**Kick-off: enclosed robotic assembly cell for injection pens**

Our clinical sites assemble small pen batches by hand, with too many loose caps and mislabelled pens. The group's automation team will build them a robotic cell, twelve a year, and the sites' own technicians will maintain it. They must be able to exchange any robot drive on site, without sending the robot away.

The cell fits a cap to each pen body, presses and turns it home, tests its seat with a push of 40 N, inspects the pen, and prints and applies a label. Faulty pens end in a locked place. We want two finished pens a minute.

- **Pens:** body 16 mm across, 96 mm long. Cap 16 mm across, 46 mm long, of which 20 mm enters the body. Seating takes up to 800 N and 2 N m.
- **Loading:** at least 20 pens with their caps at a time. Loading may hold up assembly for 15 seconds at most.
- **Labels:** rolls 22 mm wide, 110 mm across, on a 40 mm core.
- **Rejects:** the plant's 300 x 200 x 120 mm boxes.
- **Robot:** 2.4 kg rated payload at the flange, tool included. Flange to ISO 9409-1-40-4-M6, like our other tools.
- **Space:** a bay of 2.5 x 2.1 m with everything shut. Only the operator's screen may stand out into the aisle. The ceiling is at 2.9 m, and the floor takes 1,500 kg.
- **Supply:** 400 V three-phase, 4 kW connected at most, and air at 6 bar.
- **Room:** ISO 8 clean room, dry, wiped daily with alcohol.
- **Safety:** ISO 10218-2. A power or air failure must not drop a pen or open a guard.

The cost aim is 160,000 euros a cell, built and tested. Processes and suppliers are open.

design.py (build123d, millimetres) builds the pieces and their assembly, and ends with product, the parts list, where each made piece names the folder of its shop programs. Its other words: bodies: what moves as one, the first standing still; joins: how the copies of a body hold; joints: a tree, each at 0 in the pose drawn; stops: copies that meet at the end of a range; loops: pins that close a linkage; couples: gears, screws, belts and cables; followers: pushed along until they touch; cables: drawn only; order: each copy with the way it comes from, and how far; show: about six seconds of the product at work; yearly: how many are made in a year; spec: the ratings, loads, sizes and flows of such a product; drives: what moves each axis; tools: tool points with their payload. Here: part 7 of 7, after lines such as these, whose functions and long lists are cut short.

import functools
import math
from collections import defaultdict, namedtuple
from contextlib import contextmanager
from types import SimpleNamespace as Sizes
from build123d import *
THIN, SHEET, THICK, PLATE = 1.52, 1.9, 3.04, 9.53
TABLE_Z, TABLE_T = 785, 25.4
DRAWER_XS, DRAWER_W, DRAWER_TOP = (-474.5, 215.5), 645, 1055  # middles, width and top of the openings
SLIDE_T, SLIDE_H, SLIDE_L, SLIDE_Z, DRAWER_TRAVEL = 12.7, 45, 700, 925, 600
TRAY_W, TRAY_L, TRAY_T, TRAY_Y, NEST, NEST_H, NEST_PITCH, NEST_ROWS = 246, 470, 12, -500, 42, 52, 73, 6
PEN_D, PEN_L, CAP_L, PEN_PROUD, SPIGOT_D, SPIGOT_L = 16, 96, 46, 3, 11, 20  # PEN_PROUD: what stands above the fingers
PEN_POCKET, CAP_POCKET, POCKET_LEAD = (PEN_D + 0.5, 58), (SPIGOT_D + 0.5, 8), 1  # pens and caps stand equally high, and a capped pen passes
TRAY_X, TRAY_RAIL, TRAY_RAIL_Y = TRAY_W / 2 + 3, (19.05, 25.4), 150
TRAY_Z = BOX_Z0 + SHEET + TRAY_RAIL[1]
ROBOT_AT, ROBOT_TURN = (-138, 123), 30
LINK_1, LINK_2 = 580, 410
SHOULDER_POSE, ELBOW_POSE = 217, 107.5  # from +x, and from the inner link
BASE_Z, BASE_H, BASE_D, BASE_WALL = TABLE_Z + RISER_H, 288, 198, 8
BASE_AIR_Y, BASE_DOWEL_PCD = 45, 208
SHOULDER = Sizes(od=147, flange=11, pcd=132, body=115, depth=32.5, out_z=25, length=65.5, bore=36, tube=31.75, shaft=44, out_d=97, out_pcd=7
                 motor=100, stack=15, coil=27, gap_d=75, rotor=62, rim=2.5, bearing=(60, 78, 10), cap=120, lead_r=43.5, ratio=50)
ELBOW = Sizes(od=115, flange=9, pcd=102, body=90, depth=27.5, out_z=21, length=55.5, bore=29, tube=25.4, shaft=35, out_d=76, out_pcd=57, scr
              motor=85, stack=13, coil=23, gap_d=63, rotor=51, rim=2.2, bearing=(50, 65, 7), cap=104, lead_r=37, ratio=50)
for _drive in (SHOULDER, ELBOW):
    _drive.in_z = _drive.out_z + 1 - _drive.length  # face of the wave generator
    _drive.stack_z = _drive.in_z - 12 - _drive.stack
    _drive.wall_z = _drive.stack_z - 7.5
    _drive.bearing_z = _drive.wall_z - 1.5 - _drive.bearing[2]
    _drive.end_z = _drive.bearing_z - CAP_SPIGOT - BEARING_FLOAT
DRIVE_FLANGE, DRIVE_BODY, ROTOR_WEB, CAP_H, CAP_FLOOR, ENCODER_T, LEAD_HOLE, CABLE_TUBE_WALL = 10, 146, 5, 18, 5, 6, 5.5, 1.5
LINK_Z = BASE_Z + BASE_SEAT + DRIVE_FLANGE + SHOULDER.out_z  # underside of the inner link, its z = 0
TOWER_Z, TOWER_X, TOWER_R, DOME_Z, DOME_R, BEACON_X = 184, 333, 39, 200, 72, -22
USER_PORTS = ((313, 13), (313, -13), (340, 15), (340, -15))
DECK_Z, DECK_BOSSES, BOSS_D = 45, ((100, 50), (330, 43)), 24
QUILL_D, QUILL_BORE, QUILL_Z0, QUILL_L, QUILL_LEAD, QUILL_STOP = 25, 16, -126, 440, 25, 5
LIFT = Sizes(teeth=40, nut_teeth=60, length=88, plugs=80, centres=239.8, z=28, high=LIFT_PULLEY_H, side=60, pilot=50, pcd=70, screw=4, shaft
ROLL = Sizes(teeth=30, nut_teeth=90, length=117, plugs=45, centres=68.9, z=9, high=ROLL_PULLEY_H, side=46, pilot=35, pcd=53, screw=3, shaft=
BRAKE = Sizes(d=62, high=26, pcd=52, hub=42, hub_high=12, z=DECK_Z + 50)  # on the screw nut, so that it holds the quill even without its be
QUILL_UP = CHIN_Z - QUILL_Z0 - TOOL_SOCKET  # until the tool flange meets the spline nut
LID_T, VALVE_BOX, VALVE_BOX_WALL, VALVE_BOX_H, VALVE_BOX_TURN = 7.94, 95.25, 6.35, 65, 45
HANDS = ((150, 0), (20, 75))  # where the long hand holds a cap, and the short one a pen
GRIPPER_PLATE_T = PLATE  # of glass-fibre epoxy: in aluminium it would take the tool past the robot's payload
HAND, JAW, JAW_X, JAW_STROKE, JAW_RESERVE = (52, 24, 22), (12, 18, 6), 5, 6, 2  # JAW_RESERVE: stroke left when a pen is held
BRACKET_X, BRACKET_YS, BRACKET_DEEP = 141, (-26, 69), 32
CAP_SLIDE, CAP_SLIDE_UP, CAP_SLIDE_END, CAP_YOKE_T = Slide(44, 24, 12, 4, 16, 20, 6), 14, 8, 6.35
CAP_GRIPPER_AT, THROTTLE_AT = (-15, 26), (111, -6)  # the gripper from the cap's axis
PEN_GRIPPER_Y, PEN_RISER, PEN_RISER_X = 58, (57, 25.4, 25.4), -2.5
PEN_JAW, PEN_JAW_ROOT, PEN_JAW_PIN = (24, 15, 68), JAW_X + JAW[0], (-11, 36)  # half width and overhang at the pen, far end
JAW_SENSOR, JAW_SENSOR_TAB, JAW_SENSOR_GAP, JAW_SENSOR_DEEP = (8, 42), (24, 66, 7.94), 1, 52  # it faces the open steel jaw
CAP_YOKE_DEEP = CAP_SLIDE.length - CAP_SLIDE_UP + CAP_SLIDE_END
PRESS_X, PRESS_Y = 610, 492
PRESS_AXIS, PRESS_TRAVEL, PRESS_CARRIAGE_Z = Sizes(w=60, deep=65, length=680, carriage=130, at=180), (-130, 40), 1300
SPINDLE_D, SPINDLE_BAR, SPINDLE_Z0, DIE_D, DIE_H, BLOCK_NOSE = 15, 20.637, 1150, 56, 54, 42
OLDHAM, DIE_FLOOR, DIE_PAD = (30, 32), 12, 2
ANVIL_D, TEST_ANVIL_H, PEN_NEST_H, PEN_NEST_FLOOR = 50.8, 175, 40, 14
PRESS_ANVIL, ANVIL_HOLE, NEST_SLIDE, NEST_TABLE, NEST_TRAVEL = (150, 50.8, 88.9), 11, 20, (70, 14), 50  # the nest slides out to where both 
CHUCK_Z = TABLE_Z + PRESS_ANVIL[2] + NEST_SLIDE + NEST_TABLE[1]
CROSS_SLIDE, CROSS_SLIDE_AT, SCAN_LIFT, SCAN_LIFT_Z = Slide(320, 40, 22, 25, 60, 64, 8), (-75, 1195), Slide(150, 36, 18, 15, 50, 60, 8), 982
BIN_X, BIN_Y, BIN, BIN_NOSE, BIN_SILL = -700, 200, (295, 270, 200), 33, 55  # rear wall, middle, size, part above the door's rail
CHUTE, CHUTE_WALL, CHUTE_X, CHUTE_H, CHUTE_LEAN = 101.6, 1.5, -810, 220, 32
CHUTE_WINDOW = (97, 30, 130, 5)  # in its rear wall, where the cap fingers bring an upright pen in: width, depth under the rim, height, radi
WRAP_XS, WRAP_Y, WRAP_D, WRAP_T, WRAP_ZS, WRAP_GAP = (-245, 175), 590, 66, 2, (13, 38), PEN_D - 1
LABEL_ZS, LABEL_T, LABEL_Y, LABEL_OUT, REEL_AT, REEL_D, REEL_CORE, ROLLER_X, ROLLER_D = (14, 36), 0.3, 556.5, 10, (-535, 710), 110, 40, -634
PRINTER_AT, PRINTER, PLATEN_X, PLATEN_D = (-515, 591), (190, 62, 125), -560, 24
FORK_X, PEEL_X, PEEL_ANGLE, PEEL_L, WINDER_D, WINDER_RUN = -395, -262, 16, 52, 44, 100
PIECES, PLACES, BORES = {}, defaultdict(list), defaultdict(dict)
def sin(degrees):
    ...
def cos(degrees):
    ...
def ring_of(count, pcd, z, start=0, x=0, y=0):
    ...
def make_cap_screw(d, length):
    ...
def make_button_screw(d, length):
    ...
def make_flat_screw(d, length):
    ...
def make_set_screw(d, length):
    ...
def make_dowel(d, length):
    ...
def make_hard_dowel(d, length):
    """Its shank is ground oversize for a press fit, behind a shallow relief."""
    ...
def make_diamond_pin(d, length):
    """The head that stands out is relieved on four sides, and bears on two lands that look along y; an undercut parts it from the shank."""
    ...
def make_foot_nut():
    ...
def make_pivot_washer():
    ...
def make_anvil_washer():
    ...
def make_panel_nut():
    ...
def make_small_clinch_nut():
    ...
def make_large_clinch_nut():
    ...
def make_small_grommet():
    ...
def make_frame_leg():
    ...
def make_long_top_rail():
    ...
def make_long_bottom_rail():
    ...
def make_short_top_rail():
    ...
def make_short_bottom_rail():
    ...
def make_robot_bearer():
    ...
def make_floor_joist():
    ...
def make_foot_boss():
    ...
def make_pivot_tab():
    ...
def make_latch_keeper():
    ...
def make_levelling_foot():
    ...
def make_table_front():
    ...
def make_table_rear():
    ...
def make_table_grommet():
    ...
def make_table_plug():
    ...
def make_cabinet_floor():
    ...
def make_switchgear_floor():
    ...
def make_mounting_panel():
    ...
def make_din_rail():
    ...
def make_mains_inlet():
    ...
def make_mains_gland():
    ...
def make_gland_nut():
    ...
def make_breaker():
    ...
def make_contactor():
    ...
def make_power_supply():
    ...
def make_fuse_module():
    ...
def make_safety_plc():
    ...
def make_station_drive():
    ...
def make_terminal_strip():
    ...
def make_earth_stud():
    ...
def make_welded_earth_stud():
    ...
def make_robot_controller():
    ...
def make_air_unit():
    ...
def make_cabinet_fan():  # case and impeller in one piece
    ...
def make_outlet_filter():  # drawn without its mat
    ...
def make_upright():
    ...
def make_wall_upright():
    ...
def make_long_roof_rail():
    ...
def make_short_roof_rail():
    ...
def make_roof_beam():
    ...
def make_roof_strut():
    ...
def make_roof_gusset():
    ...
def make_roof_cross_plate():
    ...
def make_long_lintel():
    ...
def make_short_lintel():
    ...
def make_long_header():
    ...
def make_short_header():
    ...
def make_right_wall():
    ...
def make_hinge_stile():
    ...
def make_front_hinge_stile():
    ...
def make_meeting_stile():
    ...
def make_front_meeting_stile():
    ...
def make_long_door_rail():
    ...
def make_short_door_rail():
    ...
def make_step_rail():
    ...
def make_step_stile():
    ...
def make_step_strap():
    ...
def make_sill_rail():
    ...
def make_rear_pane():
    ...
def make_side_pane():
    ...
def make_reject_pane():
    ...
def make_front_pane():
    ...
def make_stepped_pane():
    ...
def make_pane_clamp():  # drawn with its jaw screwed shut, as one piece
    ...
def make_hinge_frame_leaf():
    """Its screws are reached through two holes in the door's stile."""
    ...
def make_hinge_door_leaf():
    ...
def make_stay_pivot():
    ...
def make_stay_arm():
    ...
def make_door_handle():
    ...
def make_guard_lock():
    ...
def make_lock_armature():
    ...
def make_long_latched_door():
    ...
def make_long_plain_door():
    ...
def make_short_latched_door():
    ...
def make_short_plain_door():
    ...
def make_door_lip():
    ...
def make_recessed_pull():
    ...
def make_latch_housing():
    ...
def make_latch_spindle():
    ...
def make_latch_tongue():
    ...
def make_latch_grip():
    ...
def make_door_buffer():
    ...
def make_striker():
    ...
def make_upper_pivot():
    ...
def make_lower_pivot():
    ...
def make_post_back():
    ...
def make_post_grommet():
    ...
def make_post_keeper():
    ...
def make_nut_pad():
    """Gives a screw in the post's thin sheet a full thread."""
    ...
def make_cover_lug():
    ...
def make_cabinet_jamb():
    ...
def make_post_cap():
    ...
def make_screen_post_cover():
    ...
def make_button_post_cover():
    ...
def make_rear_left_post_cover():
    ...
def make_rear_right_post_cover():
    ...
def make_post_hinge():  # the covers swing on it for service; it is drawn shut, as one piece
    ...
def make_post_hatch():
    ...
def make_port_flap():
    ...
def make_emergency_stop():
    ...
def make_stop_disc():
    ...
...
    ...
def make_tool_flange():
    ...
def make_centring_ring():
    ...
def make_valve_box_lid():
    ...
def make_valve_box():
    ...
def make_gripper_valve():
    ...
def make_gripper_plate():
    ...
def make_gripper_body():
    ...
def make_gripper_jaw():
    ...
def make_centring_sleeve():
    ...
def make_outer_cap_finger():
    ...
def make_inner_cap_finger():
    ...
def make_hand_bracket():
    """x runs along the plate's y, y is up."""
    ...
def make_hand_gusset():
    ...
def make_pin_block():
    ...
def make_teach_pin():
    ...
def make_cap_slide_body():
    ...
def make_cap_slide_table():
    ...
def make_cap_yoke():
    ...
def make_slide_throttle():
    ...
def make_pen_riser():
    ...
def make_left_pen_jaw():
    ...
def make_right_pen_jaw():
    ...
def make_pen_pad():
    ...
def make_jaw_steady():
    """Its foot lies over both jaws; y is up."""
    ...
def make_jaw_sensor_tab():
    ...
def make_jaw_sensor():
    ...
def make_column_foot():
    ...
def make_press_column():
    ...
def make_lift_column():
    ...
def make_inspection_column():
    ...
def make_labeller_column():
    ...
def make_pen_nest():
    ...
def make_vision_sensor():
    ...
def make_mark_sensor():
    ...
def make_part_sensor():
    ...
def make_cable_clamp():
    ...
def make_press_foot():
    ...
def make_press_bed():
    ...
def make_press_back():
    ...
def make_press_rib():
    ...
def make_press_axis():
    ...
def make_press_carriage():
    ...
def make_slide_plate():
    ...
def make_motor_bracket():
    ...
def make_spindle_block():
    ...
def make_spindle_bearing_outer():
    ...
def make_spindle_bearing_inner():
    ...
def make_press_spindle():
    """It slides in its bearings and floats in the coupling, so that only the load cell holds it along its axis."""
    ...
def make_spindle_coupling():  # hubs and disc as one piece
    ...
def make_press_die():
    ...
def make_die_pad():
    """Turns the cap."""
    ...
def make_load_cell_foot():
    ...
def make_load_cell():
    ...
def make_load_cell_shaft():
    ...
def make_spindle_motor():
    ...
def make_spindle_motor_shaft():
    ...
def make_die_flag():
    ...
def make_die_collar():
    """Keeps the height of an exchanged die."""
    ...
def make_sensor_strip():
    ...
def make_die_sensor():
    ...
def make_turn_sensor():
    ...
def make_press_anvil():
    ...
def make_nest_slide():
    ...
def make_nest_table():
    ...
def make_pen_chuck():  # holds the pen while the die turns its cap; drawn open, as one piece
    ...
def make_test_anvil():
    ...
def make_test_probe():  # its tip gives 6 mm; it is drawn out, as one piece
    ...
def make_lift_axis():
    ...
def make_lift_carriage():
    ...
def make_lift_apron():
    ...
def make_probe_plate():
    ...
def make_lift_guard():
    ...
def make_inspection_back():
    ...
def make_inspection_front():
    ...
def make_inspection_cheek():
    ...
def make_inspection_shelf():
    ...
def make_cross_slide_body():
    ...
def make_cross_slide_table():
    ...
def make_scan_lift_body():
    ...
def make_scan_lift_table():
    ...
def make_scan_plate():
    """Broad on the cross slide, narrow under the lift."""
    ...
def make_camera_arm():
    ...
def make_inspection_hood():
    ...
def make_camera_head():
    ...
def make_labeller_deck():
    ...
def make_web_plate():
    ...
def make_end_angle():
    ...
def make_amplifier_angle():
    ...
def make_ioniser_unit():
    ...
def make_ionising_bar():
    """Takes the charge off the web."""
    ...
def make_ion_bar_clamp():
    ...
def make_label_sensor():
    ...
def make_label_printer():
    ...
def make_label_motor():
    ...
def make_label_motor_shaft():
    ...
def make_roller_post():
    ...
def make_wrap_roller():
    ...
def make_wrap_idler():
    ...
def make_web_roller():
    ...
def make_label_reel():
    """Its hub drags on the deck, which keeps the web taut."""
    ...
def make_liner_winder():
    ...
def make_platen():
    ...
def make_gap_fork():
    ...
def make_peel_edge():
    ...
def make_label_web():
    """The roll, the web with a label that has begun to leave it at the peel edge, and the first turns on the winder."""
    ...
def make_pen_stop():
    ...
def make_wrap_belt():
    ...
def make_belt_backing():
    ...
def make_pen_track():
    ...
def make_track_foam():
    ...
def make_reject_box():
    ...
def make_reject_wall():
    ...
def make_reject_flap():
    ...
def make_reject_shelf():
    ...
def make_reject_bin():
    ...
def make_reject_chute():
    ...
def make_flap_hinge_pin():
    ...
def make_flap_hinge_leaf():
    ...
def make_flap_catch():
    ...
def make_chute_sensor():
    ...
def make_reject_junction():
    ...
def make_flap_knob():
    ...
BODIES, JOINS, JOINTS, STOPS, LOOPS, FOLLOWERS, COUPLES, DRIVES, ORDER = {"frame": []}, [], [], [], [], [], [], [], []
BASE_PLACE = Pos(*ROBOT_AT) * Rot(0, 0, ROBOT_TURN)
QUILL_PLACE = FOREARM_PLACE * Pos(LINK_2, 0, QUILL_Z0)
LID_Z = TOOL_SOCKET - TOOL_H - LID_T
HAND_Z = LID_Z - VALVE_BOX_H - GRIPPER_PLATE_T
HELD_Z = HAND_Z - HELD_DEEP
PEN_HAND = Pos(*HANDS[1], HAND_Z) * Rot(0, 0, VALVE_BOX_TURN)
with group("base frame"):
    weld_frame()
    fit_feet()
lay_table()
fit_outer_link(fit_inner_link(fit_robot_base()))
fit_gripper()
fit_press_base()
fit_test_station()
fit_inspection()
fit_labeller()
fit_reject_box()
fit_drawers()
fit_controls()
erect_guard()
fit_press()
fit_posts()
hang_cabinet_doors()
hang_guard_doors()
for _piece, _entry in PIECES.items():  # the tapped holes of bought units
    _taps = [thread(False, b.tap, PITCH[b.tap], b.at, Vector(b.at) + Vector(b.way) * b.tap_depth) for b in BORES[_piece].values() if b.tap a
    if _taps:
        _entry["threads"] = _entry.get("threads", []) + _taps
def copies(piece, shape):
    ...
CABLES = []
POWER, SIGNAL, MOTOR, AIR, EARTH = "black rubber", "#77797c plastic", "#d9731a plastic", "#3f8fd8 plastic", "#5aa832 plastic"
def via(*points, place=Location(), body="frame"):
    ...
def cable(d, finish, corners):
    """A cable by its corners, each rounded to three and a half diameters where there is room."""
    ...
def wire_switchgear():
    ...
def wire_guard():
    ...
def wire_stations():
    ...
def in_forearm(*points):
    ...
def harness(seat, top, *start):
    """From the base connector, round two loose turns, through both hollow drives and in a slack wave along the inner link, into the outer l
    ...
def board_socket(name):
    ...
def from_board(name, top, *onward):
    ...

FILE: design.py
def wire_robot():
    seat, start, face = LINK_Z - SHOULDER.out_z, BASE_Z - THICK + 24, DECK_Z + PLATE
    for d, k, x, z in ((4.5, 4, -SHOULDER.lead_r, SHOULDER.stack_z - 6), (3, 0, SHOULDER.bearing[0] / 2 - 1, SHOULDER.end_z - CAP_H + CAP_FLOOR)):
        u, v, _ = ring_of(7, 13, 0)[k]
        cable(d, MOTOR if d > 3 else SIGNAL, via((u, v, start), (u, v, start + 30), (x, 0, start + 90), (x, 0, seat + z), place=BASE_PLACE))
    cable(4.5, MOTOR, harness(6, 95) + in_forearm((-ELBOW.lead_r, 0, 95), (-ELBOW.lead_r, 0, ELBOW.end_z - ELBOW.stack_z + 5)))
    lift, roll = (LINK_2 - m.centres - 2 * m.side / 3 for m in (LIFT, ROLL))  # their plugs
    plugs = [[(lift + 90, s * 44, face + 55), (roll - 45, s * 9, face + ROLL.plugs - 7), (roll, s * 9, face + ROLL.plugs - 7)] for s in (-1, 1)]
    cable(4.5, MOTOR, harness(5, face + 75) + in_forearm((lift - 40, -12, face + 75), (lift, -12, face + 75)))
    cable(4.5, MOTOR, harness(3, face + 62) + in_forearm((lift - 20, -46, face + 62), *plugs[0]))
    x, y, z = board_socket("supply")
    cable(6, SIGNAL, harness(2, face + 52) + in_forearm((x, y, face + 52), (x, y, z)))
    (signal_port, air_port), under = USER_PORTS[:2], TOWER_Z - 8
    cable(4, AIR, harness(1, face + 40, (0, BASE_AIR_Y, BASE_Z - THICK + 26), (0, BASE_AIR_Y, BASE_Z + 50)) + in_forearm((60, -52, face + 45), (lift + 100, -50, face + 45), (*air_port, face + 62), (*air_port, under)))
    x = ELBOW.bearing[0] / 2 - 1
    cable(3, SIGNAL, from_board("elbow encoder", face + 32, (x, 0, face + 32), (x, 0, CAP_H - CAP_FLOOR)))
    cable(3, SIGNAL, from_board("lift encoder", face + 68, (lift, 16, face + 68)))
    cable(3, SIGNAL, from_board("brake", face + 50, (lift, -37, face + 50), (LINK_2 - 48, -34, BRAKE.z + 10), (LINK_2 + BRAKE.d / 2 * cos(220), BRAKE.d / 2 * sin(220), BRAKE.z + 10)))
    cable(3, SIGNAL, from_board("roll encoder", face + 62, (lift + 10, 42, face + 62), *plugs[1]))
    cable(4, SIGNAL, from_board("beacon", face + 84, (BEACON_X, 0, face + 90), (BEACON_X, 0, DOME_Z - 8)))
    cable(4, SIGNAL, from_board("tool", face + 34, (lift + 5, -42, face + 34), (lift + 85, -40, face + 34), (roll - 45, signal_port[1], face + 62), (*signal_port, face + 62), (*signal_port, under)))
    top, inside = QUILL_Z0 + QUILL_L + QUILL_UP + 25, LID_Z - 38
    hands = QUILL_PLACE * Rot(0, 0, VALVE_BOX_TURN)

    def from_valve_box(s, k):
        """From a valve down through the plate's middle, at one of four places."""
        x, y, _ = ring_of(4, 10, 0, 45)[k]
        return via((-VALVE_BOX / 2, 22 * s, inside - 3.2), (-24, 22 * s, inside - 3.2), place=hands, body="quill") + via((x, y, inside - 8), (x, y, HAND_Z - 12), place=QUILL_PLACE, body="quill")
    plate, pen, (u, v) = QUILL_PLACE * Pos(0, 0, HAND_Z), QUILL_PLACE * PEN_HAND, map(sum, zip(HANDS[0], CAP_GRIPPER_AT))
    port, eye = -PEN_RISER[2] - 5, -PEN_JAW_ROOT - JAW_STROKE - JAW_SENSOR_GAP - JAW_SENSOR[1]
    cable(3, AIR, from_valve_box(1, 1) + via((-24, -8, port), (-12, 26, port), (-12, PEN_GRIPPER_Y - HAND[1] / 2, port), place=pen, body="quill"))
    cable(2, SIGNAL, from_valve_box(1, 2) + via((eye - 12, 0, -12), (eye - 12, PEN_GRIPPER_Y, -JAW_SENSOR_DEEP), (eye, PEN_GRIPPER_Y, -JAW_SENSOR_DEEP), place=pen, body="quill"))
    port = -CAP_YOKE_DEEP - CAP_YOKE_T - 5
    cable(3, AIR, from_valve_box(-1, 0) + via((u - 60, v, port), (u - HAND[0] / 2, v, port), place=plate, body="cap slide"))
    cable(3, AIR, from_valve_box(-1, 3) + via((*THROTTLE_AT, -12), (*THROTTLE_AT, 0), place=plate, body="quill"))
    cable(3, AIR, via((THROTTLE_AT[0], THROTTLE_AT[1] + 6, GRIPPER_PLATE_T + 14), (THROTTLE_AT[0] + 10, v, PLATE + 16), (BRACKET_X + 4, v, PLATE + 16), (BRACKET_X + 4, v, CAP_SLIDE_UP), place=plate, body="quill"))
    for (x, y), s in zip((signal_port, air_port), (1, -1)):
        loop = in_forearm((x, y, TOWER_Z + 14), (x, y, top), (LINK_2, 2.3 * s, top))
        valve = via((-22, 22 * s, inside), (-VALVE_BOX / 2, 22 * s, inside), place=hands, body="quill")
        cable(4, "white plastic", loop + via((0, 2.3 * s, inside), place=QUILL_PLACE, body="quill") + valve)
    for d, finish, up in ((2, SIGNAL, 3.5), (2, AIR, 0)):  # from valve to valve
        cable(d, finish, via(*((x, y + (3.6 if not up else 0) * math.copysign(1, y), inside + up) for x, y in ((-VALVE_BOX / 2, 22), (-32, 22), (-32, -22), (-VALVE_BOX / 2, -22))), place=hands, body="quill"))


wire_switchgear()
wire_guard()
wire_stations()
wire_robot()


# ======== The robot at work


def reach(hand, x, y, facing):
    """Joint values that bring a hand (0 the long one, 1 the short one) over x, y, with the gripper plate pointing toward facing."""
    u, v = HANDS[hand]
    x, y = x - u * cos(facing) + v * sin(facing) - ROBOT_AT[0], y - u * sin(facing) - v * cos(facing) - ROBOT_AT[1]
    elbow = math.degrees(math.acos((x * x + y * y - LINK_1 ** 2 - LINK_2 ** 2) / (2 * LINK_1 * LINK_2)))
    shoulder = math.degrees(math.atan2(y, x) - math.atan2(LINK_2 * sin(elbow), LINK_1 + LINK_2 * cos(elbow)))
    turns = {"shoulder": shoulder - SHOULDER_POSE, "elbow": elbow - ELBOW_POSE, "roll": facing - shoulder - elbow}
    return {name: round((turn + 180) % 360 - 180, 2) for name, turn in turns.items()}


def hand_at(z):
    """Value of the quill at which the top of what it holds is at z."""
    return round(z - QUILL_PLACE.position.Z - HELD_Z, 2)


def jaws(hand, opening):
    return {f"{hand} jaw {n}": opening for n in (1, 2)}


TRAY_FACING, NEST_FACING = 228.66, -30  # both hands over their nests in a tray; the short hand at the press
PEN_NEST_AT = Vector(DRAWER_XS[0] + TRAY_X, TRAY_Y, TRAY_Z + TRAY_T + NEST_H - PEN_POCKET[1] + PEN_L) + Vector(*nest_places()[3])
NEST_OUT = (PRESS_X - NEST_TRAVEL, PRESS_Y)
PEN_ON = CHUCK_Z + PEN_NEST_FLOOR + PEN_L  # top of a pen in the chuck
CAP_ON = PEN_ON + CAP_L - SPIGOT_L
OVER_NEST = hand_at(CAP_ON + SPIGOT_L + 5)  # the quill's height at which the hands pass over the pen and under the die
PRESS_HOME = round(CAP_ON - (SPINDLE_Z0 - 22 + DIE_FLOOR), 2)  # the stroke at which the die's pad has pushed the cap home
LABEL_RUN = 200  # degrees of the wrap roller for one label, which platen and winder match
LABEL_TURNS = {name: round(way * LABEL_RUN * (WRAP_D + 2 * WRAP_T) / d) for name, way, d in (("wrap belt", 1, WRAP_D + 2 * WRAP_T), ("label feed", -1, PLATEN_D), ("liner winder", 1, WINDER_D),
                                                                                              ("label reel", -1, REEL_D), ("rear web roller", 1, ROLLER_D), ("front web roller", 1, ROLLER_D))}
REJECT_AT = (CHUTE_X + 87.5, BIN_Y + CHUTE / 2 - 13)  # a pen that stands just inside the chute's window
REJECT_TOP = TABLE_Z + BIN[2] + CHUTE_H - CHUTE_WINDOW[1] - 4

if __name__ == "__main__":
    assembly = Compound(children=[
        *copies("Foot nut", make_foot_nut()),  # Foot nut
        *copies("Pivot washer", make_pivot_washer()),  # Pivot washer
        *copies("Anvil washer", make_anvil_washer()),  # Anvil washer
        *copies("Panel nut", make_panel_nut()),  # Panel nut
        *copies("Small clinch nut", make_small_clinch_nut()),  # Small clinch nut
        *copies("Large clinch nut", make_large_clinch_nut()),  # Large clinch nut
        *copies("Small grommet", make_small_grommet()),  # Small grommet
        *copies("Frame leg", make_frame_leg()),  # Frame leg
        *copies("Long top rail", make_long_top_rail()),  # Long top rail
        *copies("Long bottom rail", make_long_bottom_rail()),  # Long bottom rail
        *copies("Short top rail", make_short_top_rail()),  # Short top rail
        *copies("Short bottom rail", make_short_bottom_rail()),  # Short bottom rail
        *copies("Robot bearer", make_robot_bearer()),  # Robot bearer
        *copies("Floor joist", make_floor_joist()),  # Floor joist
        *copies("Foot boss", make_foot_boss()),  # Foot boss
        *copies("Pivot tab", make_pivot_tab()),  # Pivot tab
        *copies("Latch keeper", make_latch_keeper()),  # Latch keeper
        *copies("Levelling foot", make_levelling_foot()),  # Levelling foot
        *copies("Table front", make_table_front()),  # Table front
        *copies("Table rear", make_table_rear()),  # Table rear
        *copies("Table grommet", make_table_grommet()),  # Table grommet
        *copies("Table plug", make_table_plug()),  # Table plug
        *copies("Cabinet floor", make_cabinet_floor()),  # Cabinet floor
        *copies("Switchgear floor", make_switchgear_floor()),  # Switchgear floor
        *copies("Mounting panel", make_mounting_panel()),  # Mounting panel
        *copies("Din rail", make_din_rail()),  # Din rail
        *copies("Mains inlet", make_mains_inlet()),  # Mains inlet
        *copies("Mains gland", make_mains_gland()),  # Mains gland
        *copies("Gland nut", make_gland_nut()),  # Gland nut
        *copies("Breaker", make_breaker()),  # Breaker
        *copies("Contactor", make_contactor()),  # Contactor
        *copies("Power supply", make_power_supply()),  # Power supply
        *copies("Fuse module", make_fuse_module()),  # Fuse module
        *copies("Safety plc", make_safety_plc()),  # Safety plc
        *copies("Station drive", make_station_drive()),  # Station drive
        *copies("Terminal strip", make_terminal_strip()),  # Terminal strip
        *copies("Earth stud", make_earth_stud()),  # Earth stud
        *copies("Welded earth stud", make_welded_earth_stud()),  # Welded earth stud
        *copies("Robot controller", make_robot_controller()),  # Robot controller
        *copies("Air unit", make_air_unit()),  # Air unit
        *copies("Cabinet fan", make_cabinet_fan()),  # Cabinet fan
        *copies("Outlet filter", make_outlet_filter()),  # Outlet filter
        *copies("Upright", make_upright()),  # Upright
        *copies("Wall upright", make_wall_upright()),  # Wall upright
        *copies("Long roof rail", make_long_roof_rail()),  # Long roof rail
        *copies("Short roof rail", make_short_roof_rail()),  # Short roof rail
        *copies("Roof beam", make_roof_beam()),  # Roof beam
        *copies("Roof strut", make_roof_strut()),  # Roof strut
        *copies("Roof gusset", make_roof_gusset()),  # Roof gusset
        *copies("Roof cross plate", make_roof_cross_plate()),  # Roof cross plate
        *copies("Long lintel", make_long_lintel()),  # Long lintel
        *copies("Short lintel", make_short_lintel()),  # Short lintel
        *copies("Long header", make_long_header()),  # Long header
        *copies("Short header", make_short_header()),  # Short header
        *copies("Right wall", make_right_wall()),  # Right wall
        *copies("Hinge stile", make_hinge_stile()),  # Hinge stile
        *copies("Front hinge stile", make_front_hinge_stile()),  # Front hinge stile
        *copies("Meeting stile", make_meeting_stile()),  # Meeting stile
        *copies("Front meeting stile", make_front_meeting_stile()),  # Front meeting stile
        *copies("Long door rail", make_long_door_rail()),  # Long door rail
        *copies("Short door rail", make_short_door_rail()),  # Short door rail
        *copies("Step rail", make_step_rail()),  # Step rail
        *copies("Step stile", make_step_stile()),  # Step stile
        *copies("Step strap", make_step_strap()),  # Step strap
        *copies("Sill rail", make_sill_rail()),  # Sill rail
        *copies("Rear pane", make_rear_pane()),  # Rear pane
        *copies("Side pane", make_side_pane()),  # Side pane
        *copies("Reject pane", make_reject_pane()),  # Reject pane
        *copies("Front pane", make_front_pane()),  # Front pane
        *copies("Stepped pane", make_stepped_pane()),  # Stepped pane
        *copies("Pane clamp", make_pane_clamp()),  # Pane clamp
        *copies("Hinge frame leaf", make_hinge_frame_leaf()),  # Hinge frame leaf
        *copies("Hinge door leaf", make_hinge_door_leaf()),  # Hinge door leaf
        *copies("Stay pivot", make_stay_pivot()),  # Stay pivot
        *copies("Stay arm", make_stay_arm()),  # Stay arm
        *copies("Door handle", make_door_handle()),  # Door handle
        *copies("Guard lock", make_guard_lock()),  # Guard lock
        *copies("Lock armature", make_lock_armature()),  # Lock armature
        *copies("Long latched door", make_long_latched_door()),  # Long latched door
        *copies("Long plain door", make_long_plain_door()),  # Long plain door
        *copies("Short latched door", make_short_latched_door()),  # Short latched door
        *copies("Short plain door", make_short_plain_door()),  # Short plain door
        *copies("Door lip", make_door_lip()),  # Door lip
        *copies("Recessed pull", make_recessed_pull()),  # Recessed pull
        *copies("Latch housing", make_latch_housing()),  # Latch housing
        *copies("Latch spindle", make_latch_spindle()),  # Latch spindle
        *copies("Latch tongue", make_latch_tongue()),  # Latch tongue
        *copies("Latch grip", make_latch_grip()),  # Latch grip
        *copies("Door buffer", make_door_buffer()),  # Door buffer
        *copies("Striker", make_striker()),  # Striker
        *copies("Upper pivot", make_upper_pivot()),  # Upper pivot
        *copies("Lower pivot", make_lower_pivot()),  # Lower pivot
        *copies("Post back", make_post_back()),  # Post back
        *copies("Post grommet", make_post_grommet()),  # Post grommet
        *copies("Post keeper", make_post_keeper()),  # Post keeper
        *copies("Nut pad", make_nut_pad()),  # Nut pad
        *copies("Cover lug", make_cover_lug()),  # Cover lug
        *copies("Cabinet jamb", make_cabinet_jamb()),  # Cabinet jamb
        *copies("Post cap", make_post_cap()),  # Post cap
        *copies("Screen post cover", make_screen_post_cover()),  # Screen post cover
        *copies("Button post cover", make_button_post_cover()),  # Button post cover
        *copies("Rear left post cover", make_rear_left_post_cover()),  # Rear left post cover
        *copies("Rear right post cover", make_rear_right_post_cover()),  # Rear right post cover
        *copies("Post hinge", make_post_hinge()),  # Post hinge
        *copies("Post hatch", make_post_hatch()),  # Post hatch
        *copies("Port flap", make_port_flap()),  # Port flap
        *copies("Emergency stop", make_emergency_stop()),  # Emergency stop
        *copies("Stop disc", make_stop_disc()),  # Stop disc
        *copies("Isolator handle", make_isolator_handle()),  # Isolator handle
        *copies("Isolator", make_isolator()),  # Isolator
        *copies("Push button", make_push_button()),  # Push button
        *copies("Blanking plug", make_blanking_plug()),  # Blanking plug
        *copies("Post lock", make_post_lock()),  # Post lock
        *copies("Air coupling", make_air_coupling()),  # Air coupling
        *copies("Lamp bracket", make_lamp_bracket()),  # Lamp bracket
        *copies("Lamp stem", make_lamp_stem()),  # Lamp stem
        *copies("Green lamp", make_green_lamp()),  # Green lamp
        *copies("Amber lamp", make_amber_lamp()),  # Amber lamp
        *copies("Red lamp", make_red_lamp()),  # Red lamp
        *copies("Lamp ring", make_lamp_ring()),  # Lamp ring
        *copies("Arm flange", make_arm_flange()),  # Arm flange
        *copies("Arm backing", make_arm_backing()),  # Arm backing
        *copies("Screen arm", make_screen_arm()),  # Screen arm
        *copies("Coupling head", make_coupling_head()),  # Coupling head
        *copies("Coupling swivel", make_coupling_swivel()),  # Coupling swivel
        *copies("Screen housing", make_screen_housing()),  # Screen housing
        *copies("Screen glass", make_screen_glass()),  # Screen glass
        *copies("Drawer post", make_drawer_post()),  # Drawer post
        *copies("Drawer end post", make_drawer_end_post()),  # Drawer end post
        *copies("Drawer edge post", make_drawer_edge_post()),  # Drawer edge post
        *copies("Drawer lintel", make_drawer_lintel()),  # Drawer lintel
        *copies("Guard filler", make_guard_filler()),  # Guard filler
        *copies("Housing side", make_housing_side()),  # Housing side
        *copies("Housing back", make_housing_back()),  # Housing back
        *copies("Drawer box", make_drawer_box()),  # Drawer box
        *copies("Drawer front", make_drawer_front()),  # Drawer front
        *copies("Drawer handle", make_drawer_handle()),  # Drawer handle
        *copies("Slide channel", make_slide_channel()),  # Slide channel
        *copies("Slide runner", make_slide_runner()),  # Slide runner
        *copies("Drawer lock", make_drawer_lock()),  # Drawer lock
        *copies("Drawer armature", make_drawer_armature()),  # Drawer armature
        *copies("Docking pin", make_docking_pin()),  # Docking pin
        *copies("Docking bush", make_docking_bush()),  # Docking bush
        *copies("Housing top", make_housing_top()),  # Housing top
        *copies("Drawer bulkhead", make_drawer_bulkhead()),  # Drawer bulkhead
        *copies("Drawer switch", make_drawer_switch()),  # Drawer switch
        *copies("Tray rail", make_tray_rail()),  # Tray rail
        *copies("Tray pin", make_tray_pin()),  # Tray pin
        *copies("Tray", make_tray()),  # Tray
        *copies("Pen", make_pen()),  # Pen
        *copies("Pen cap", make_pen_cap()),  # Pen cap
        *copies("Robot riser", make_robot_riser()),  # Robot riser
        *copies("Robot base", make_robot_base()),  # Robot base
        *copies("Connector plate", make_connector_plate()),  # Connector plate
        *copies("Base connector", make_base_connector()),  # Base connector
        *copies("Shoulder seal", make_shoulder_seal()),  # Shoulder seal
        *copies("Elbow seal", make_elbow_seal()),  # Elbow seal
        *copies("Shoulder reducer", make_shoulder_reducer()),  # Shoulder reducer
        *copies("Shoulder output", make_shoulder_output()),  # Shoulder output
        *copies("Shoulder wave generator", make_shoulder_wave_generator()),  # Shoulder wave generator
        *copies("Shoulder stator", make_shoulder_stator()),  # Shoulder stator
        *copies("Shoulder rotor", make_shoulder_rotor()),  # Shoulder rotor
        *copies("Shoulder rotor shaft", make_shoulder_rotor_shaft()),  # Shoulder rotor shaft
        *copies("Shoulder housing", make_shoulder_housing()),  # Shoulder housing
        *copies("Shoulder bearing outer", make_shoulder_bearing_outer()),  # Shoulder bearing outer
        *copies("Shoulder bearing inner", make_shoulder_bearing_inner()),  # Shoulder bearing inner
        *copies("Shoulder encoder ring", make_shoulder_encoder_ring()),  # Shoulder encoder ring
        *copies("Shoulder encoder", make_shoulder_encoder()),  # Shoulder encoder
        *copies("Shoulder cap", make_shoulder_cap()),  # Shoulder cap
        *copies("Shoulder cable tube", make_shoulder_cable_tube()),  # Shoulder cable tube
        *copies("Elbow reducer", make_elbow_reducer()),  # Elbow reducer
        *copies("Elbow output", make_elbow_output()),  # Elbow output
        *copies("Elbow wave generator", make_elbow_wave_generator()),  # Elbow wave generator
        *copies("Elbow stator", make_elbow_stator()),  # Elbow stator
        *copies("Elbow rotor", make_elbow_rotor()),  # Elbow rotor
        *copies("Elbow rotor shaft", make_elbow_rotor_shaft()),  # Elbow rotor shaft
        *copies("Elbow housing", make_elbow_housing()),  # Elbow housing
        *copies("Elbow bearing outer", make_elbow_bearing_outer()),  # Elbow bearing outer
        *copies("Elbow bearing inner", make_elbow_bearing_inner()),  # Elbow bearing inner
        *copies("Elbow encoder ring", make_elbow_encoder_ring()),  # Elbow encoder ring
        *copies("Elbow encoder", make_elbow_encoder()),  # Elbow encoder
        *copies("Elbow cap", make_elbow_cap()),  # Elbow cap
        *copies("Elbow cable tube", make_elbow_cable_tube()),  # Elbow cable tube
        *copies("Stop ring", make_stop_ring()),  # Stop ring
        *copies("Elbow buffer", make_elbow_buffer()),  # Elbow buffer
        *copies("Shoulder guide", make_shoulder_guide()),  # Shoulder guide
        *copies("Shoulder clamp", make_shoulder_clamp()),  # Shoulder clamp
        *copies("Elbow guide", make_elbow_guide()),  # Elbow guide
        *copies("Elbow clamp", make_elbow_clamp()),  # Elbow clamp
        *copies("Inner link", make_inner_link()),  # Inner link
        *copies("Shoulder lid", make_shoulder_lid()),  # Shoulder lid
        *copies("Elbow lid", make_elbow_lid()),  # Elbow lid
        *copies("Outer link", make_outer_link()),  # Outer link
        *copies("Link cover", make_link_cover()),  # Link cover
        *copies("Quill bush", make_quill_bush()),  # Quill bush
        *copies("User socket", make_user_socket()),  # User socket
        *copies("Air port", make_air_port()),  # Air port
        *copies("Arm beacon", make_arm_beacon()),  # Arm beacon
        *copies("Quill", make_quill()),  # Quill
        *copies("Quill stop", make_quill_stop()),  # Quill stop
        *copies("Spline nut housing", make_spline_nut_housing()),  # Spline nut housing
        *copies("Spline nut", make_spline_nut()),  # Spline nut
        *copies("Screw nut housing", make_screw_nut_housing()),  # Screw nut housing
        *copies("Screw nut", make_screw_nut()),  # Screw nut
        *copies("Quill brake", make_quill_brake()),  # Quill brake
        *copies("Quill brake disc", make_quill_brake_disc()),  # Quill brake disc
        *copies("Screw nut pulley", make_screw_nut_pulley()),  # Screw nut pulley
        *copies("Spline nut pulley", make_spline_nut_pulley()),  # Spline nut pulley
        *copies("Lift pulley", make_lift_pulley()),  # Lift pulley
        *copies("Roll pulley", make_roll_pulley()),  # Roll pulley
        *copies("Lift belt", make_lift_belt()),  # Lift belt
        *copies("Roll belt", make_roll_belt()),  # Roll belt
        *copies("Lift motor", make_lift_motor()),  # Lift motor
        *copies("Lift motor shaft", make_lift_motor_shaft()),  # Lift motor shaft
        *copies("Roll motor", make_roll_motor()),  # Roll motor
        *copies("Roll motor shaft", make_roll_motor_shaft()),  # Roll motor shaft
        *copies("Drive deck", make_drive_deck()),  # Drive deck
        *copies("Lift nut plate", make_lift_nut_plate()),  # Lift nut plate
        *copies("Roll nut plate", make_roll_nut_plate()),  # Roll nut plate
        *copies("Board standoff", make_board_standoff()),  # Board standoff
        *copies("Arm board", make_arm_board()),  # Arm board
        *copies("Tool flange", make_tool_flange()),  # Tool flange
        *copies("Centring ring", make_centring_ring()),  # Centring ring
        *copies("Valve box lid", make_valve_box_lid()),  # Valve box lid
        *copies("Valve box", make_valve_box()),  # Valve box
        *copies("Gripper valve", make_gripper_valve()),  # Gripper valve
        *copies("Gripper plate", make_gripper_plate()),  # Gripper plate
        *copies("Gripper body", make_gripper_body()),  # Gripper body
        *copies("Gripper jaw", make_gripper_jaw()),  # Gripper jaw
        *copies("Centring sleeve", make_centring_sleeve()),  # Centring sleeve
        *copies("Outer cap finger", make_outer_cap_finger()),  # Outer cap finger
        *copies("Inner cap finger", make_inner_cap_finger()),  # Inner cap finger
        *copies("Hand bracket", make_hand_bracket()),  # Hand bracket
        *copies("Hand gusset", make_hand_gusset()),  # Hand gusset
        *copies("Pin block", make_pin_block()),  # Pin block
        *copies("Teach pin", make_teach_pin()),  # Teach pin
        *copies("Cap slide body", make_cap_slide_body()),  # Cap slide body
        *copies("Cap slide table", make_cap_slide_table()),  # Cap slide table
        *copies("Cap yoke", make_cap_yoke()),  # Cap yoke
        *copies("Slide throttle", make_slide_throttle()),  # Slide throttle
        *copies("Pen riser", make_pen_riser()),  # Pen riser
        *copies("Left pen jaw", make_left_pen_jaw()),  # Left pen jaw
        *copies("Right pen jaw", make_right_pen_jaw()),  # Right pen jaw
        *copies("Pen pad", make_pen_pad()),  # Pen pad
        *copies("Jaw steady", make_jaw_steady()),  # Jaw steady
        *copies("Jaw sensor tab", make_jaw_sensor_tab()),  # Jaw sensor tab
        *copies("Jaw sensor", make_jaw_sensor()),  # Jaw sensor
        *copies("Column foot", make_column_foot()),  # Column foot
        *copies("Press column", make_press_column()),  # Press column
        *copies("Lift column", make_lift_column()),  # Lift column
        *copies("Inspection column", make_inspection_column()),  # Inspection column
        *copies("Labeller column", make_labeller_column()),  # Labeller column
        *copies("Pen nest", make_pen_nest()),  # Pen nest
        *copies("Vision sensor", make_vision_sensor()),  # Vision sensor
        *copies("Mark sensor", make_mark_sensor()),  # Mark sensor
        *copies("Part sensor", make_part_sensor()),  # Part sensor

        *copies("Cable clamp", make_cable_clamp()),  # Cable clamp
        *copies("Press foot", make_press_foot()),  # Press foot
        *copies("Press bed", make_press_bed()),  # Press bed
        *copies("Press back", make_press_back()),  # Press back
        *copies("Press rib", make_press_rib()),  # Press rib
        *copies("Press axis", make_press_axis()),  # Press axis
        *copies("Press carriage", make_press_carriage()),  # Press carriage
        *copies("Slide plate", make_slide_plate()),  # Slide plate
        *copies("Motor bracket", make_motor_bracket()),  # Motor bracket
        *copies("Spindle block", make_spindle_block()),  # Spindle block
        *copies("Spindle bearing outer", make_spindle_bearing_outer()),  # Spindle bearing outer
        *copies("Spindle bearing inner", make_spindle_bearing_inner()),  # Spindle bearing inner
        *copies("Press spindle", make_press_spindle()),  # Press spindle
        *copies("Spindle coupling", make_spindle_coupling()),  # Spindle coupling
        *copies("Press die", make_press_die()),  # Press die
        *copies("Die pad", make_die_pad()),  # Die pad
        *copies("Load cell foot", make_load_cell_foot()),  # Load cell foot
        *copies("Load cell", make_load_cell()),  # Load cell
        *copies("Load cell shaft", make_load_cell_shaft()),  # Load cell shaft
        *copies("Spindle motor", make_spindle_motor()),  # Spindle motor
        *copies("Spindle motor shaft", make_spindle_motor_shaft()),  # Spindle motor shaft
        *copies("Die flag", make_die_flag()),  # Die flag
        *copies("Die collar", make_die_collar()),  # Die collar
        *copies("Sensor strip", make_sensor_strip()),  # Sensor strip
        *copies("Die sensor", make_die_sensor()),  # Die sensor
        *copies("Turn sensor", make_turn_sensor()),  # Turn sensor
        *copies("Press anvil", make_press_anvil()),  # Press anvil
        *copies("Nest slide", make_nest_slide()),  # Nest slide
        *copies("Nest table", make_nest_table()),  # Nest table
        *copies("Pen chuck", make_pen_chuck()),  # Pen chuck
        *copies("Test anvil", make_test_anvil()),  # Test anvil
        *copies("Test probe", make_test_probe()),  # Test probe
        *copies("Lift axis", make_lift_axis()),  # Lift axis
        *copies("Lift carriage", make_lift_carriage()),  # Lift carriage
        *copies("Lift apron", make_lift_apron()),  # Lift apron
        *copies("Probe plate", make_probe_plate()),  # Probe plate
        *copies("Lift guard", make_lift_guard()),  # Lift guard
        *copies("Inspection back", make_inspection_back()),  # Inspection back
        *copies("Inspection front", make_inspection_front()),  # Inspection front
        *copies("Inspection cheek", make_inspection_cheek()),  # Inspection cheek
        *copies("Inspection shelf", make_inspection_shelf()),  # Inspection shelf
        *copies("Cross slide body", make_cross_slide_body()),  # Cross slide body
        *copies("Cross slide table", make_cross_slide_table()),  # Cross slide table
        *copies("Scan lift body", make_scan_lift_body()),  # Scan lift body
        *copies("Scan lift table", make_scan_lift_table()),  # Scan lift table
        *copies("Scan plate", make_scan_plate()),  # Scan plate
        *copies("Camera arm", make_camera_arm()),  # Camera arm
        *copies("Inspection hood", make_inspection_hood()),  # Inspection hood
        *copies("Camera head", make_camera_head()),  # Camera head
        *copies("Labeller deck", make_labeller_deck()),  # Labeller deck
        *copies("Web plate", make_web_plate()),  # Web plate
        *copies("End angle", make_end_angle()),  # End angle
        *copies("Amplifier angle", make_amplifier_angle()),  # Amplifier angle
        *copies("Ioniser unit", make_ioniser_unit()),  # Ioniser unit
        *copies("Ionising bar", make_ionising_bar()),  # Ionising bar
        *copies("Ion bar clamp", make_ion_bar_clamp()),  # Ion bar clamp
        *copies("Label sensor", make_label_sensor()),  # Label sensor
        *copies("Label printer", make_label_printer()),  # Label printer
        *copies("Label motor", make_label_motor()),  # Label motor
        *copies("Label motor shaft", make_label_motor_shaft()),  # Label motor shaft
        *copies("Roller post", make_roller_post()),  # Roller post
        *copies("Wrap roller", make_wrap_roller()),  # Wrap roller
        *copies("Wrap idler", make_wrap_idler()),  # Wrap idler
        *copies("Web roller", make_web_roller()),  # Web roller
        *copies("Label reel", make_label_reel()),  # Label reel
        *copies("Liner winder", make_liner_winder()),  # Liner winder
        *copies("Platen", make_platen()),  # Platen
        *copies("Gap fork", make_gap_fork()),  # Gap fork
        *copies("Peel edge", make_peel_edge()),  # Peel edge
        *copies("Label web", make_label_web()),  # Label web
        *copies("Pen stop", make_pen_stop()),  # Pen stop
        *copies("Wrap belt", make_wrap_belt()),  # Wrap belt
        *copies("Belt backing", make_belt_backing()),  # Belt backing
        *copies("Pen track", make_pen_track()),  # Pen track
        *copies("Track foam", make_track_foam()),  # Track foam
        *copies("Reject box", make_reject_box()),  # Reject box
        *copies("Reject wall", make_reject_wall()),  # Reject wall
        *copies("Reject flap", make_reject_flap()),  # Reject flap
        *copies("Reject shelf", make_reject_shelf()),  # Reject shelf
        *copies("Reject bin", make_reject_bin()),  # Reject bin
        *copies("Reject chute", make_reject_chute()),  # Reject chute
        *copies("Flap hinge pin", make_flap_hinge_pin()),  # Flap hinge pin
        *copies("Flap hinge leaf", make_flap_hinge_leaf()),  # Flap hinge leaf
        *copies("Flap catch", make_flap_catch()),  # Flap catch
        *copies("Chute sensor", make_chute_sensor()),  # Chute sensor
        *copies("Reject junction", make_reject_junction()),  # Reject junction
        *copies("Flap knob", make_flap_knob()),  # Flap knob
        *copies("Button screw M3x5", make_button_screw(3, 5)),  # Button screw M3x5
        *copies("Button screw M3x16", make_button_screw(3, 16)),  # Button screw M3x16
        *copies("Button screw M4x8", make_button_screw(4, 8)),  # Button screw M4x8
        *copies("Button screw M5x8", make_button_screw(5, 8)),  # Button screw M5x8
        *copies("Button screw M5x10", make_button_screw(5, 10)),  # Button screw M5x10
        *copies("Button screw M5x16", make_button_screw(5, 16)),  # Button screw M5x16
        *copies("Button screw M5x50", make_button_screw(5, 50)),  # Button screw M5x50
        *copies("Cap screw M3x8", make_cap_screw(3, 8)),  # Cap screw M3x8
        *copies("Cap screw M3x10", make_cap_screw(3, 10)),  # Cap screw M3x10
        *copies("Cap screw M3x12", make_cap_screw(3, 12)),  # Cap screw M3x12
        *copies("Cap screw M3x16", make_cap_screw(3, 16)),  # Cap screw M3x16
        *copies("Cap screw M3x20", make_cap_screw(3, 20)),  # Cap screw M3x20
        *copies("Cap screw M3x25", make_cap_screw(3, 25)),  # Cap screw M3x25
        *copies("Cap screw M3x30", make_cap_screw(3, 30)),  # Cap screw M3x30
        *copies("Cap screw M4x8", make_cap_screw(4, 8)),  # Cap screw M4x8
        *copies("Cap screw M4x10", make_cap_screw(4, 10)),  # Cap screw M4x10
        *copies("Cap screw M4x12", make_cap_screw(4, 12)),  # Cap screw M4x12
        *copies("Cap screw M4x16", make_cap_screw(4, 16)),  # Cap screw M4x16
        *copies("Cap screw M4x20", make_cap_screw(4, 20)),  # Cap screw M4x20
        *copies("Cap screw M4x25", make_cap_screw(4, 25)),  # Cap screw M4x25
        *copies("Cap screw M4x65", make_cap_screw(4, 65)),  # Cap screw M4x65
        *copies("Cap screw M5x10", make_cap_screw(5, 10)),  # Cap screw M5x10
        *copies("Cap screw M5x16", make_cap_screw(5, 16)),  # Cap screw M5x16
        *copies("Cap screw M5x20", make_cap_screw(5, 20)),  # Cap screw M5x20
        *copies("Cap screw M5x35", make_cap_screw(5, 35)),  # Cap screw M5x35
        *copies("Cap screw M5x45", make_cap_screw(5, 45)),  # Cap screw M5x45
        *copies("Cap screw M5x55", make_cap_screw(5, 55)),  # Cap screw M5x55
        *copies("Cap screw M6x8", make_cap_screw(6, 8)),  # Cap screw M6x8
        *copies("Cap screw M6x12", make_cap_screw(6, 12)),  # Cap screw M6x12
        *copies("Cap screw M6x20", make_cap_screw(6, 20)),  # Cap screw M6x20
        *copies("Cap screw M6x30", make_cap_screw(6, 30)),  # Cap screw M6x30
        *copies("Cap screw M6x80", make_cap_screw(6, 80)),  # Cap screw M6x80
        *copies("Cap screw M8x10", make_cap_screw(8, 10)),  # Cap screw M8x10
        *copies("Cap screw M8x20", make_cap_screw(8, 20)),  # Cap screw M8x20
        *copies("Cap screw M8x30", make_cap_screw(8, 30)),  # Cap screw M8x30
        *copies("Cap screw M8x40", make_cap_screw(8, 40)),  # Cap screw M8x40
        *copies("Cap screw M10x35", make_cap_screw(10, 35)),  # Cap screw M10x35
        *copies("Cap screw M10x60", make_cap_screw(10, 60)),  # Cap screw M10x60
        *copies("Flat screw M3x16", make_flat_screw(3, 16)),  # Flat screw M3x16
        *copies("Flat screw M4x16", make_flat_screw(4, 16)),  # Flat screw M4x16
        *copies("Flat screw M5x35", make_flat_screw(5, 35)),  # Flat screw M5x35
        *copies("Flat screw M6x35", make_flat_screw(6, 35)),  # Flat screw M6x35
        *copies("Flat screw M8x25", make_flat_screw(8, 25)),  # Flat screw M8x25
        *copies("Flat screw M8x40", make_flat_screw(8, 40)),  # Flat screw M8x40
        *copies("Flat screw M8x60", make_flat_screw(8, 60)),  # Flat screw M8x60
        *copies("Set screw M3x5", make_set_screw(3, 5)),  # Set screw M3x5
        *copies("Set screw M4x8", make_set_screw(4, 8)),  # Set screw M4x8
        *copies("Set screw M6x12", make_set_screw(6, 12)),  # Set screw M6x12
        *copies("Diamond pin 3x8", make_diamond_pin(3, 8)),  # Diamond pin 3x8
        *copies("Diamond pin 5x12", make_diamond_pin(5, 12)),  # Diamond pin 5x12
        *copies("Diamond pin 6x16", make_diamond_pin(6, 16)),  # Diamond pin 6x16
        *copies("Diamond pin 8x20", make_diamond_pin(8, 20)),  # Diamond pin 8x20
        *copies("Dowel 3x8", make_dowel(3, 8)),  # Dowel 3x8
        *copies("Dowel 5x12", make_dowel(5, 12)),  # Dowel 5x12
        *copies("Dowel 5x30", make_dowel(5, 30)),  # Dowel 5x30
        *copies("Dowel 6x16", make_dowel(6, 16)),  # Dowel 6x16
        *copies("Dowel 8x20", make_hard_dowel(8, 20)),  # Dowel 8x20
    ])

product = {
    "name": "Enclosed SCARA assembly cell for injection pens",
    "yearly": 12,
    "pieces": PIECES,
    "bodies": BODIES,
    "joins": JOINS,
    "joints": JOINTS,
    "stops": STOPS,
    "loops": LOOPS,
    "followers": FOLLOWERS,
    "couples": COUPLES,
    "drives": DRIVES,
    "tools": [{"on": "Tool flange-1", "at": list(QUILL_PLACE.position), "payload_kg": 2.4}],
    "cables": CABLES,
    "order": ORDER,
    "spec": {"grams": 1200000, "volts": 400, "watts": 4000},
    "show": [
        # The robot takes a pen and a cap from the left drawer, while the right one is drawn out to be loaded
        {"move": {**reach(1, PEN_NEST_AT.X, PEN_NEST_AT.Y, TRAY_FACING), **jaws("pen", JAW_STROKE), **jaws("cap", JAW_STROKE)}, "seconds": 0.4},
        {"move": {"quill": hand_at(PEN_NEST_AT.Z)}, "seconds": 0.3},
        {"move": {**jaws("pen", 0), **jaws("cap", 0)}, "seconds": 0.2},
        {"move": {"quill": QUILL_UP}, "seconds": 0.3},
        {"move": {**reach(1, NEST_OUT[0] - 110, NEST_OUT[1], NEST_FACING), "press": PRESS_TRAVEL[1], "nest": NEST_TRAVEL, "right drawer": DRAWER_TRAVEL}, "seconds": 1.1},
        # It sets the pen in the chuck and the cap on the pen, and lifts off each before it leaves
        {"move": {"quill": OVER_NEST}, "seconds": 0.3},
        {"move": reach(1, *NEST_OUT, NEST_FACING), "seconds": 0.2},
        {"move": {"quill": hand_at(PEN_ON)}, "seconds": 0.15},
        {"move": jaws("pen", JAW_STROKE), "seconds": 0.2},
        {"move": {"quill": OVER_NEST}, "seconds": 0.15},
        {"move": reach(0, *NEST_OUT, 0), "seconds": 0.3},
        {"move": {"cap slide": CAP_SLIDE.travel}, "seconds": 0.15},
        {"move": jaws("cap", JAW_STROKE), "seconds": 0.2},
        {"move": {"cap slide": 0}, "seconds": 0.15},
        {"move": {**reach(0, NEST_OUT[0] - 110, NEST_OUT[1], 0), "nest": 0}, "seconds": 0.3},
        # The press seats and turns the cap, while probe, cameras and labeller work on the pens before it
        {"move": {"press": PRESS_HOME, "spindle": 180, "probe": -38, "cross slide": CROSS_SLIDE.travel, "quill": QUILL_UP, "right drawer": 0, **jaws("pen", 0), **jaws("cap", 0)}, "seconds": 0.9},
        {"move": {"press": 0, "spindle": 0, "probe": 0, "scan lift": SCAN_LIFT.travel, **LABEL_TURNS, "shoulder": 0, "elbow": 0, "roll": 0}, "seconds": 1.1},
        # A faulty pen goes in by the chute's window
        {"move": {**reach(0, -380, -100, 0), "cross slide": 0, "scan lift": 0}, "seconds": 0.4},
        {"move": reach(0, -380, 120, 0), "seconds": 0.2},
        {"move": reach(0, -430, REJECT_AT[1] + 60, 0), "seconds": 0.2},
        {"move": {**reach(0, REJECT_AT[0], REJECT_AT[1] + 60, 0), "quill": hand_at(REJECT_TOP)}, "seconds": 0.3},
        {"move": reach(0, *REJECT_AT, 0), "seconds": 0.2},
        {"move": jaws("cap", JAW_STROKE), "seconds": 0.2},
    ],
}
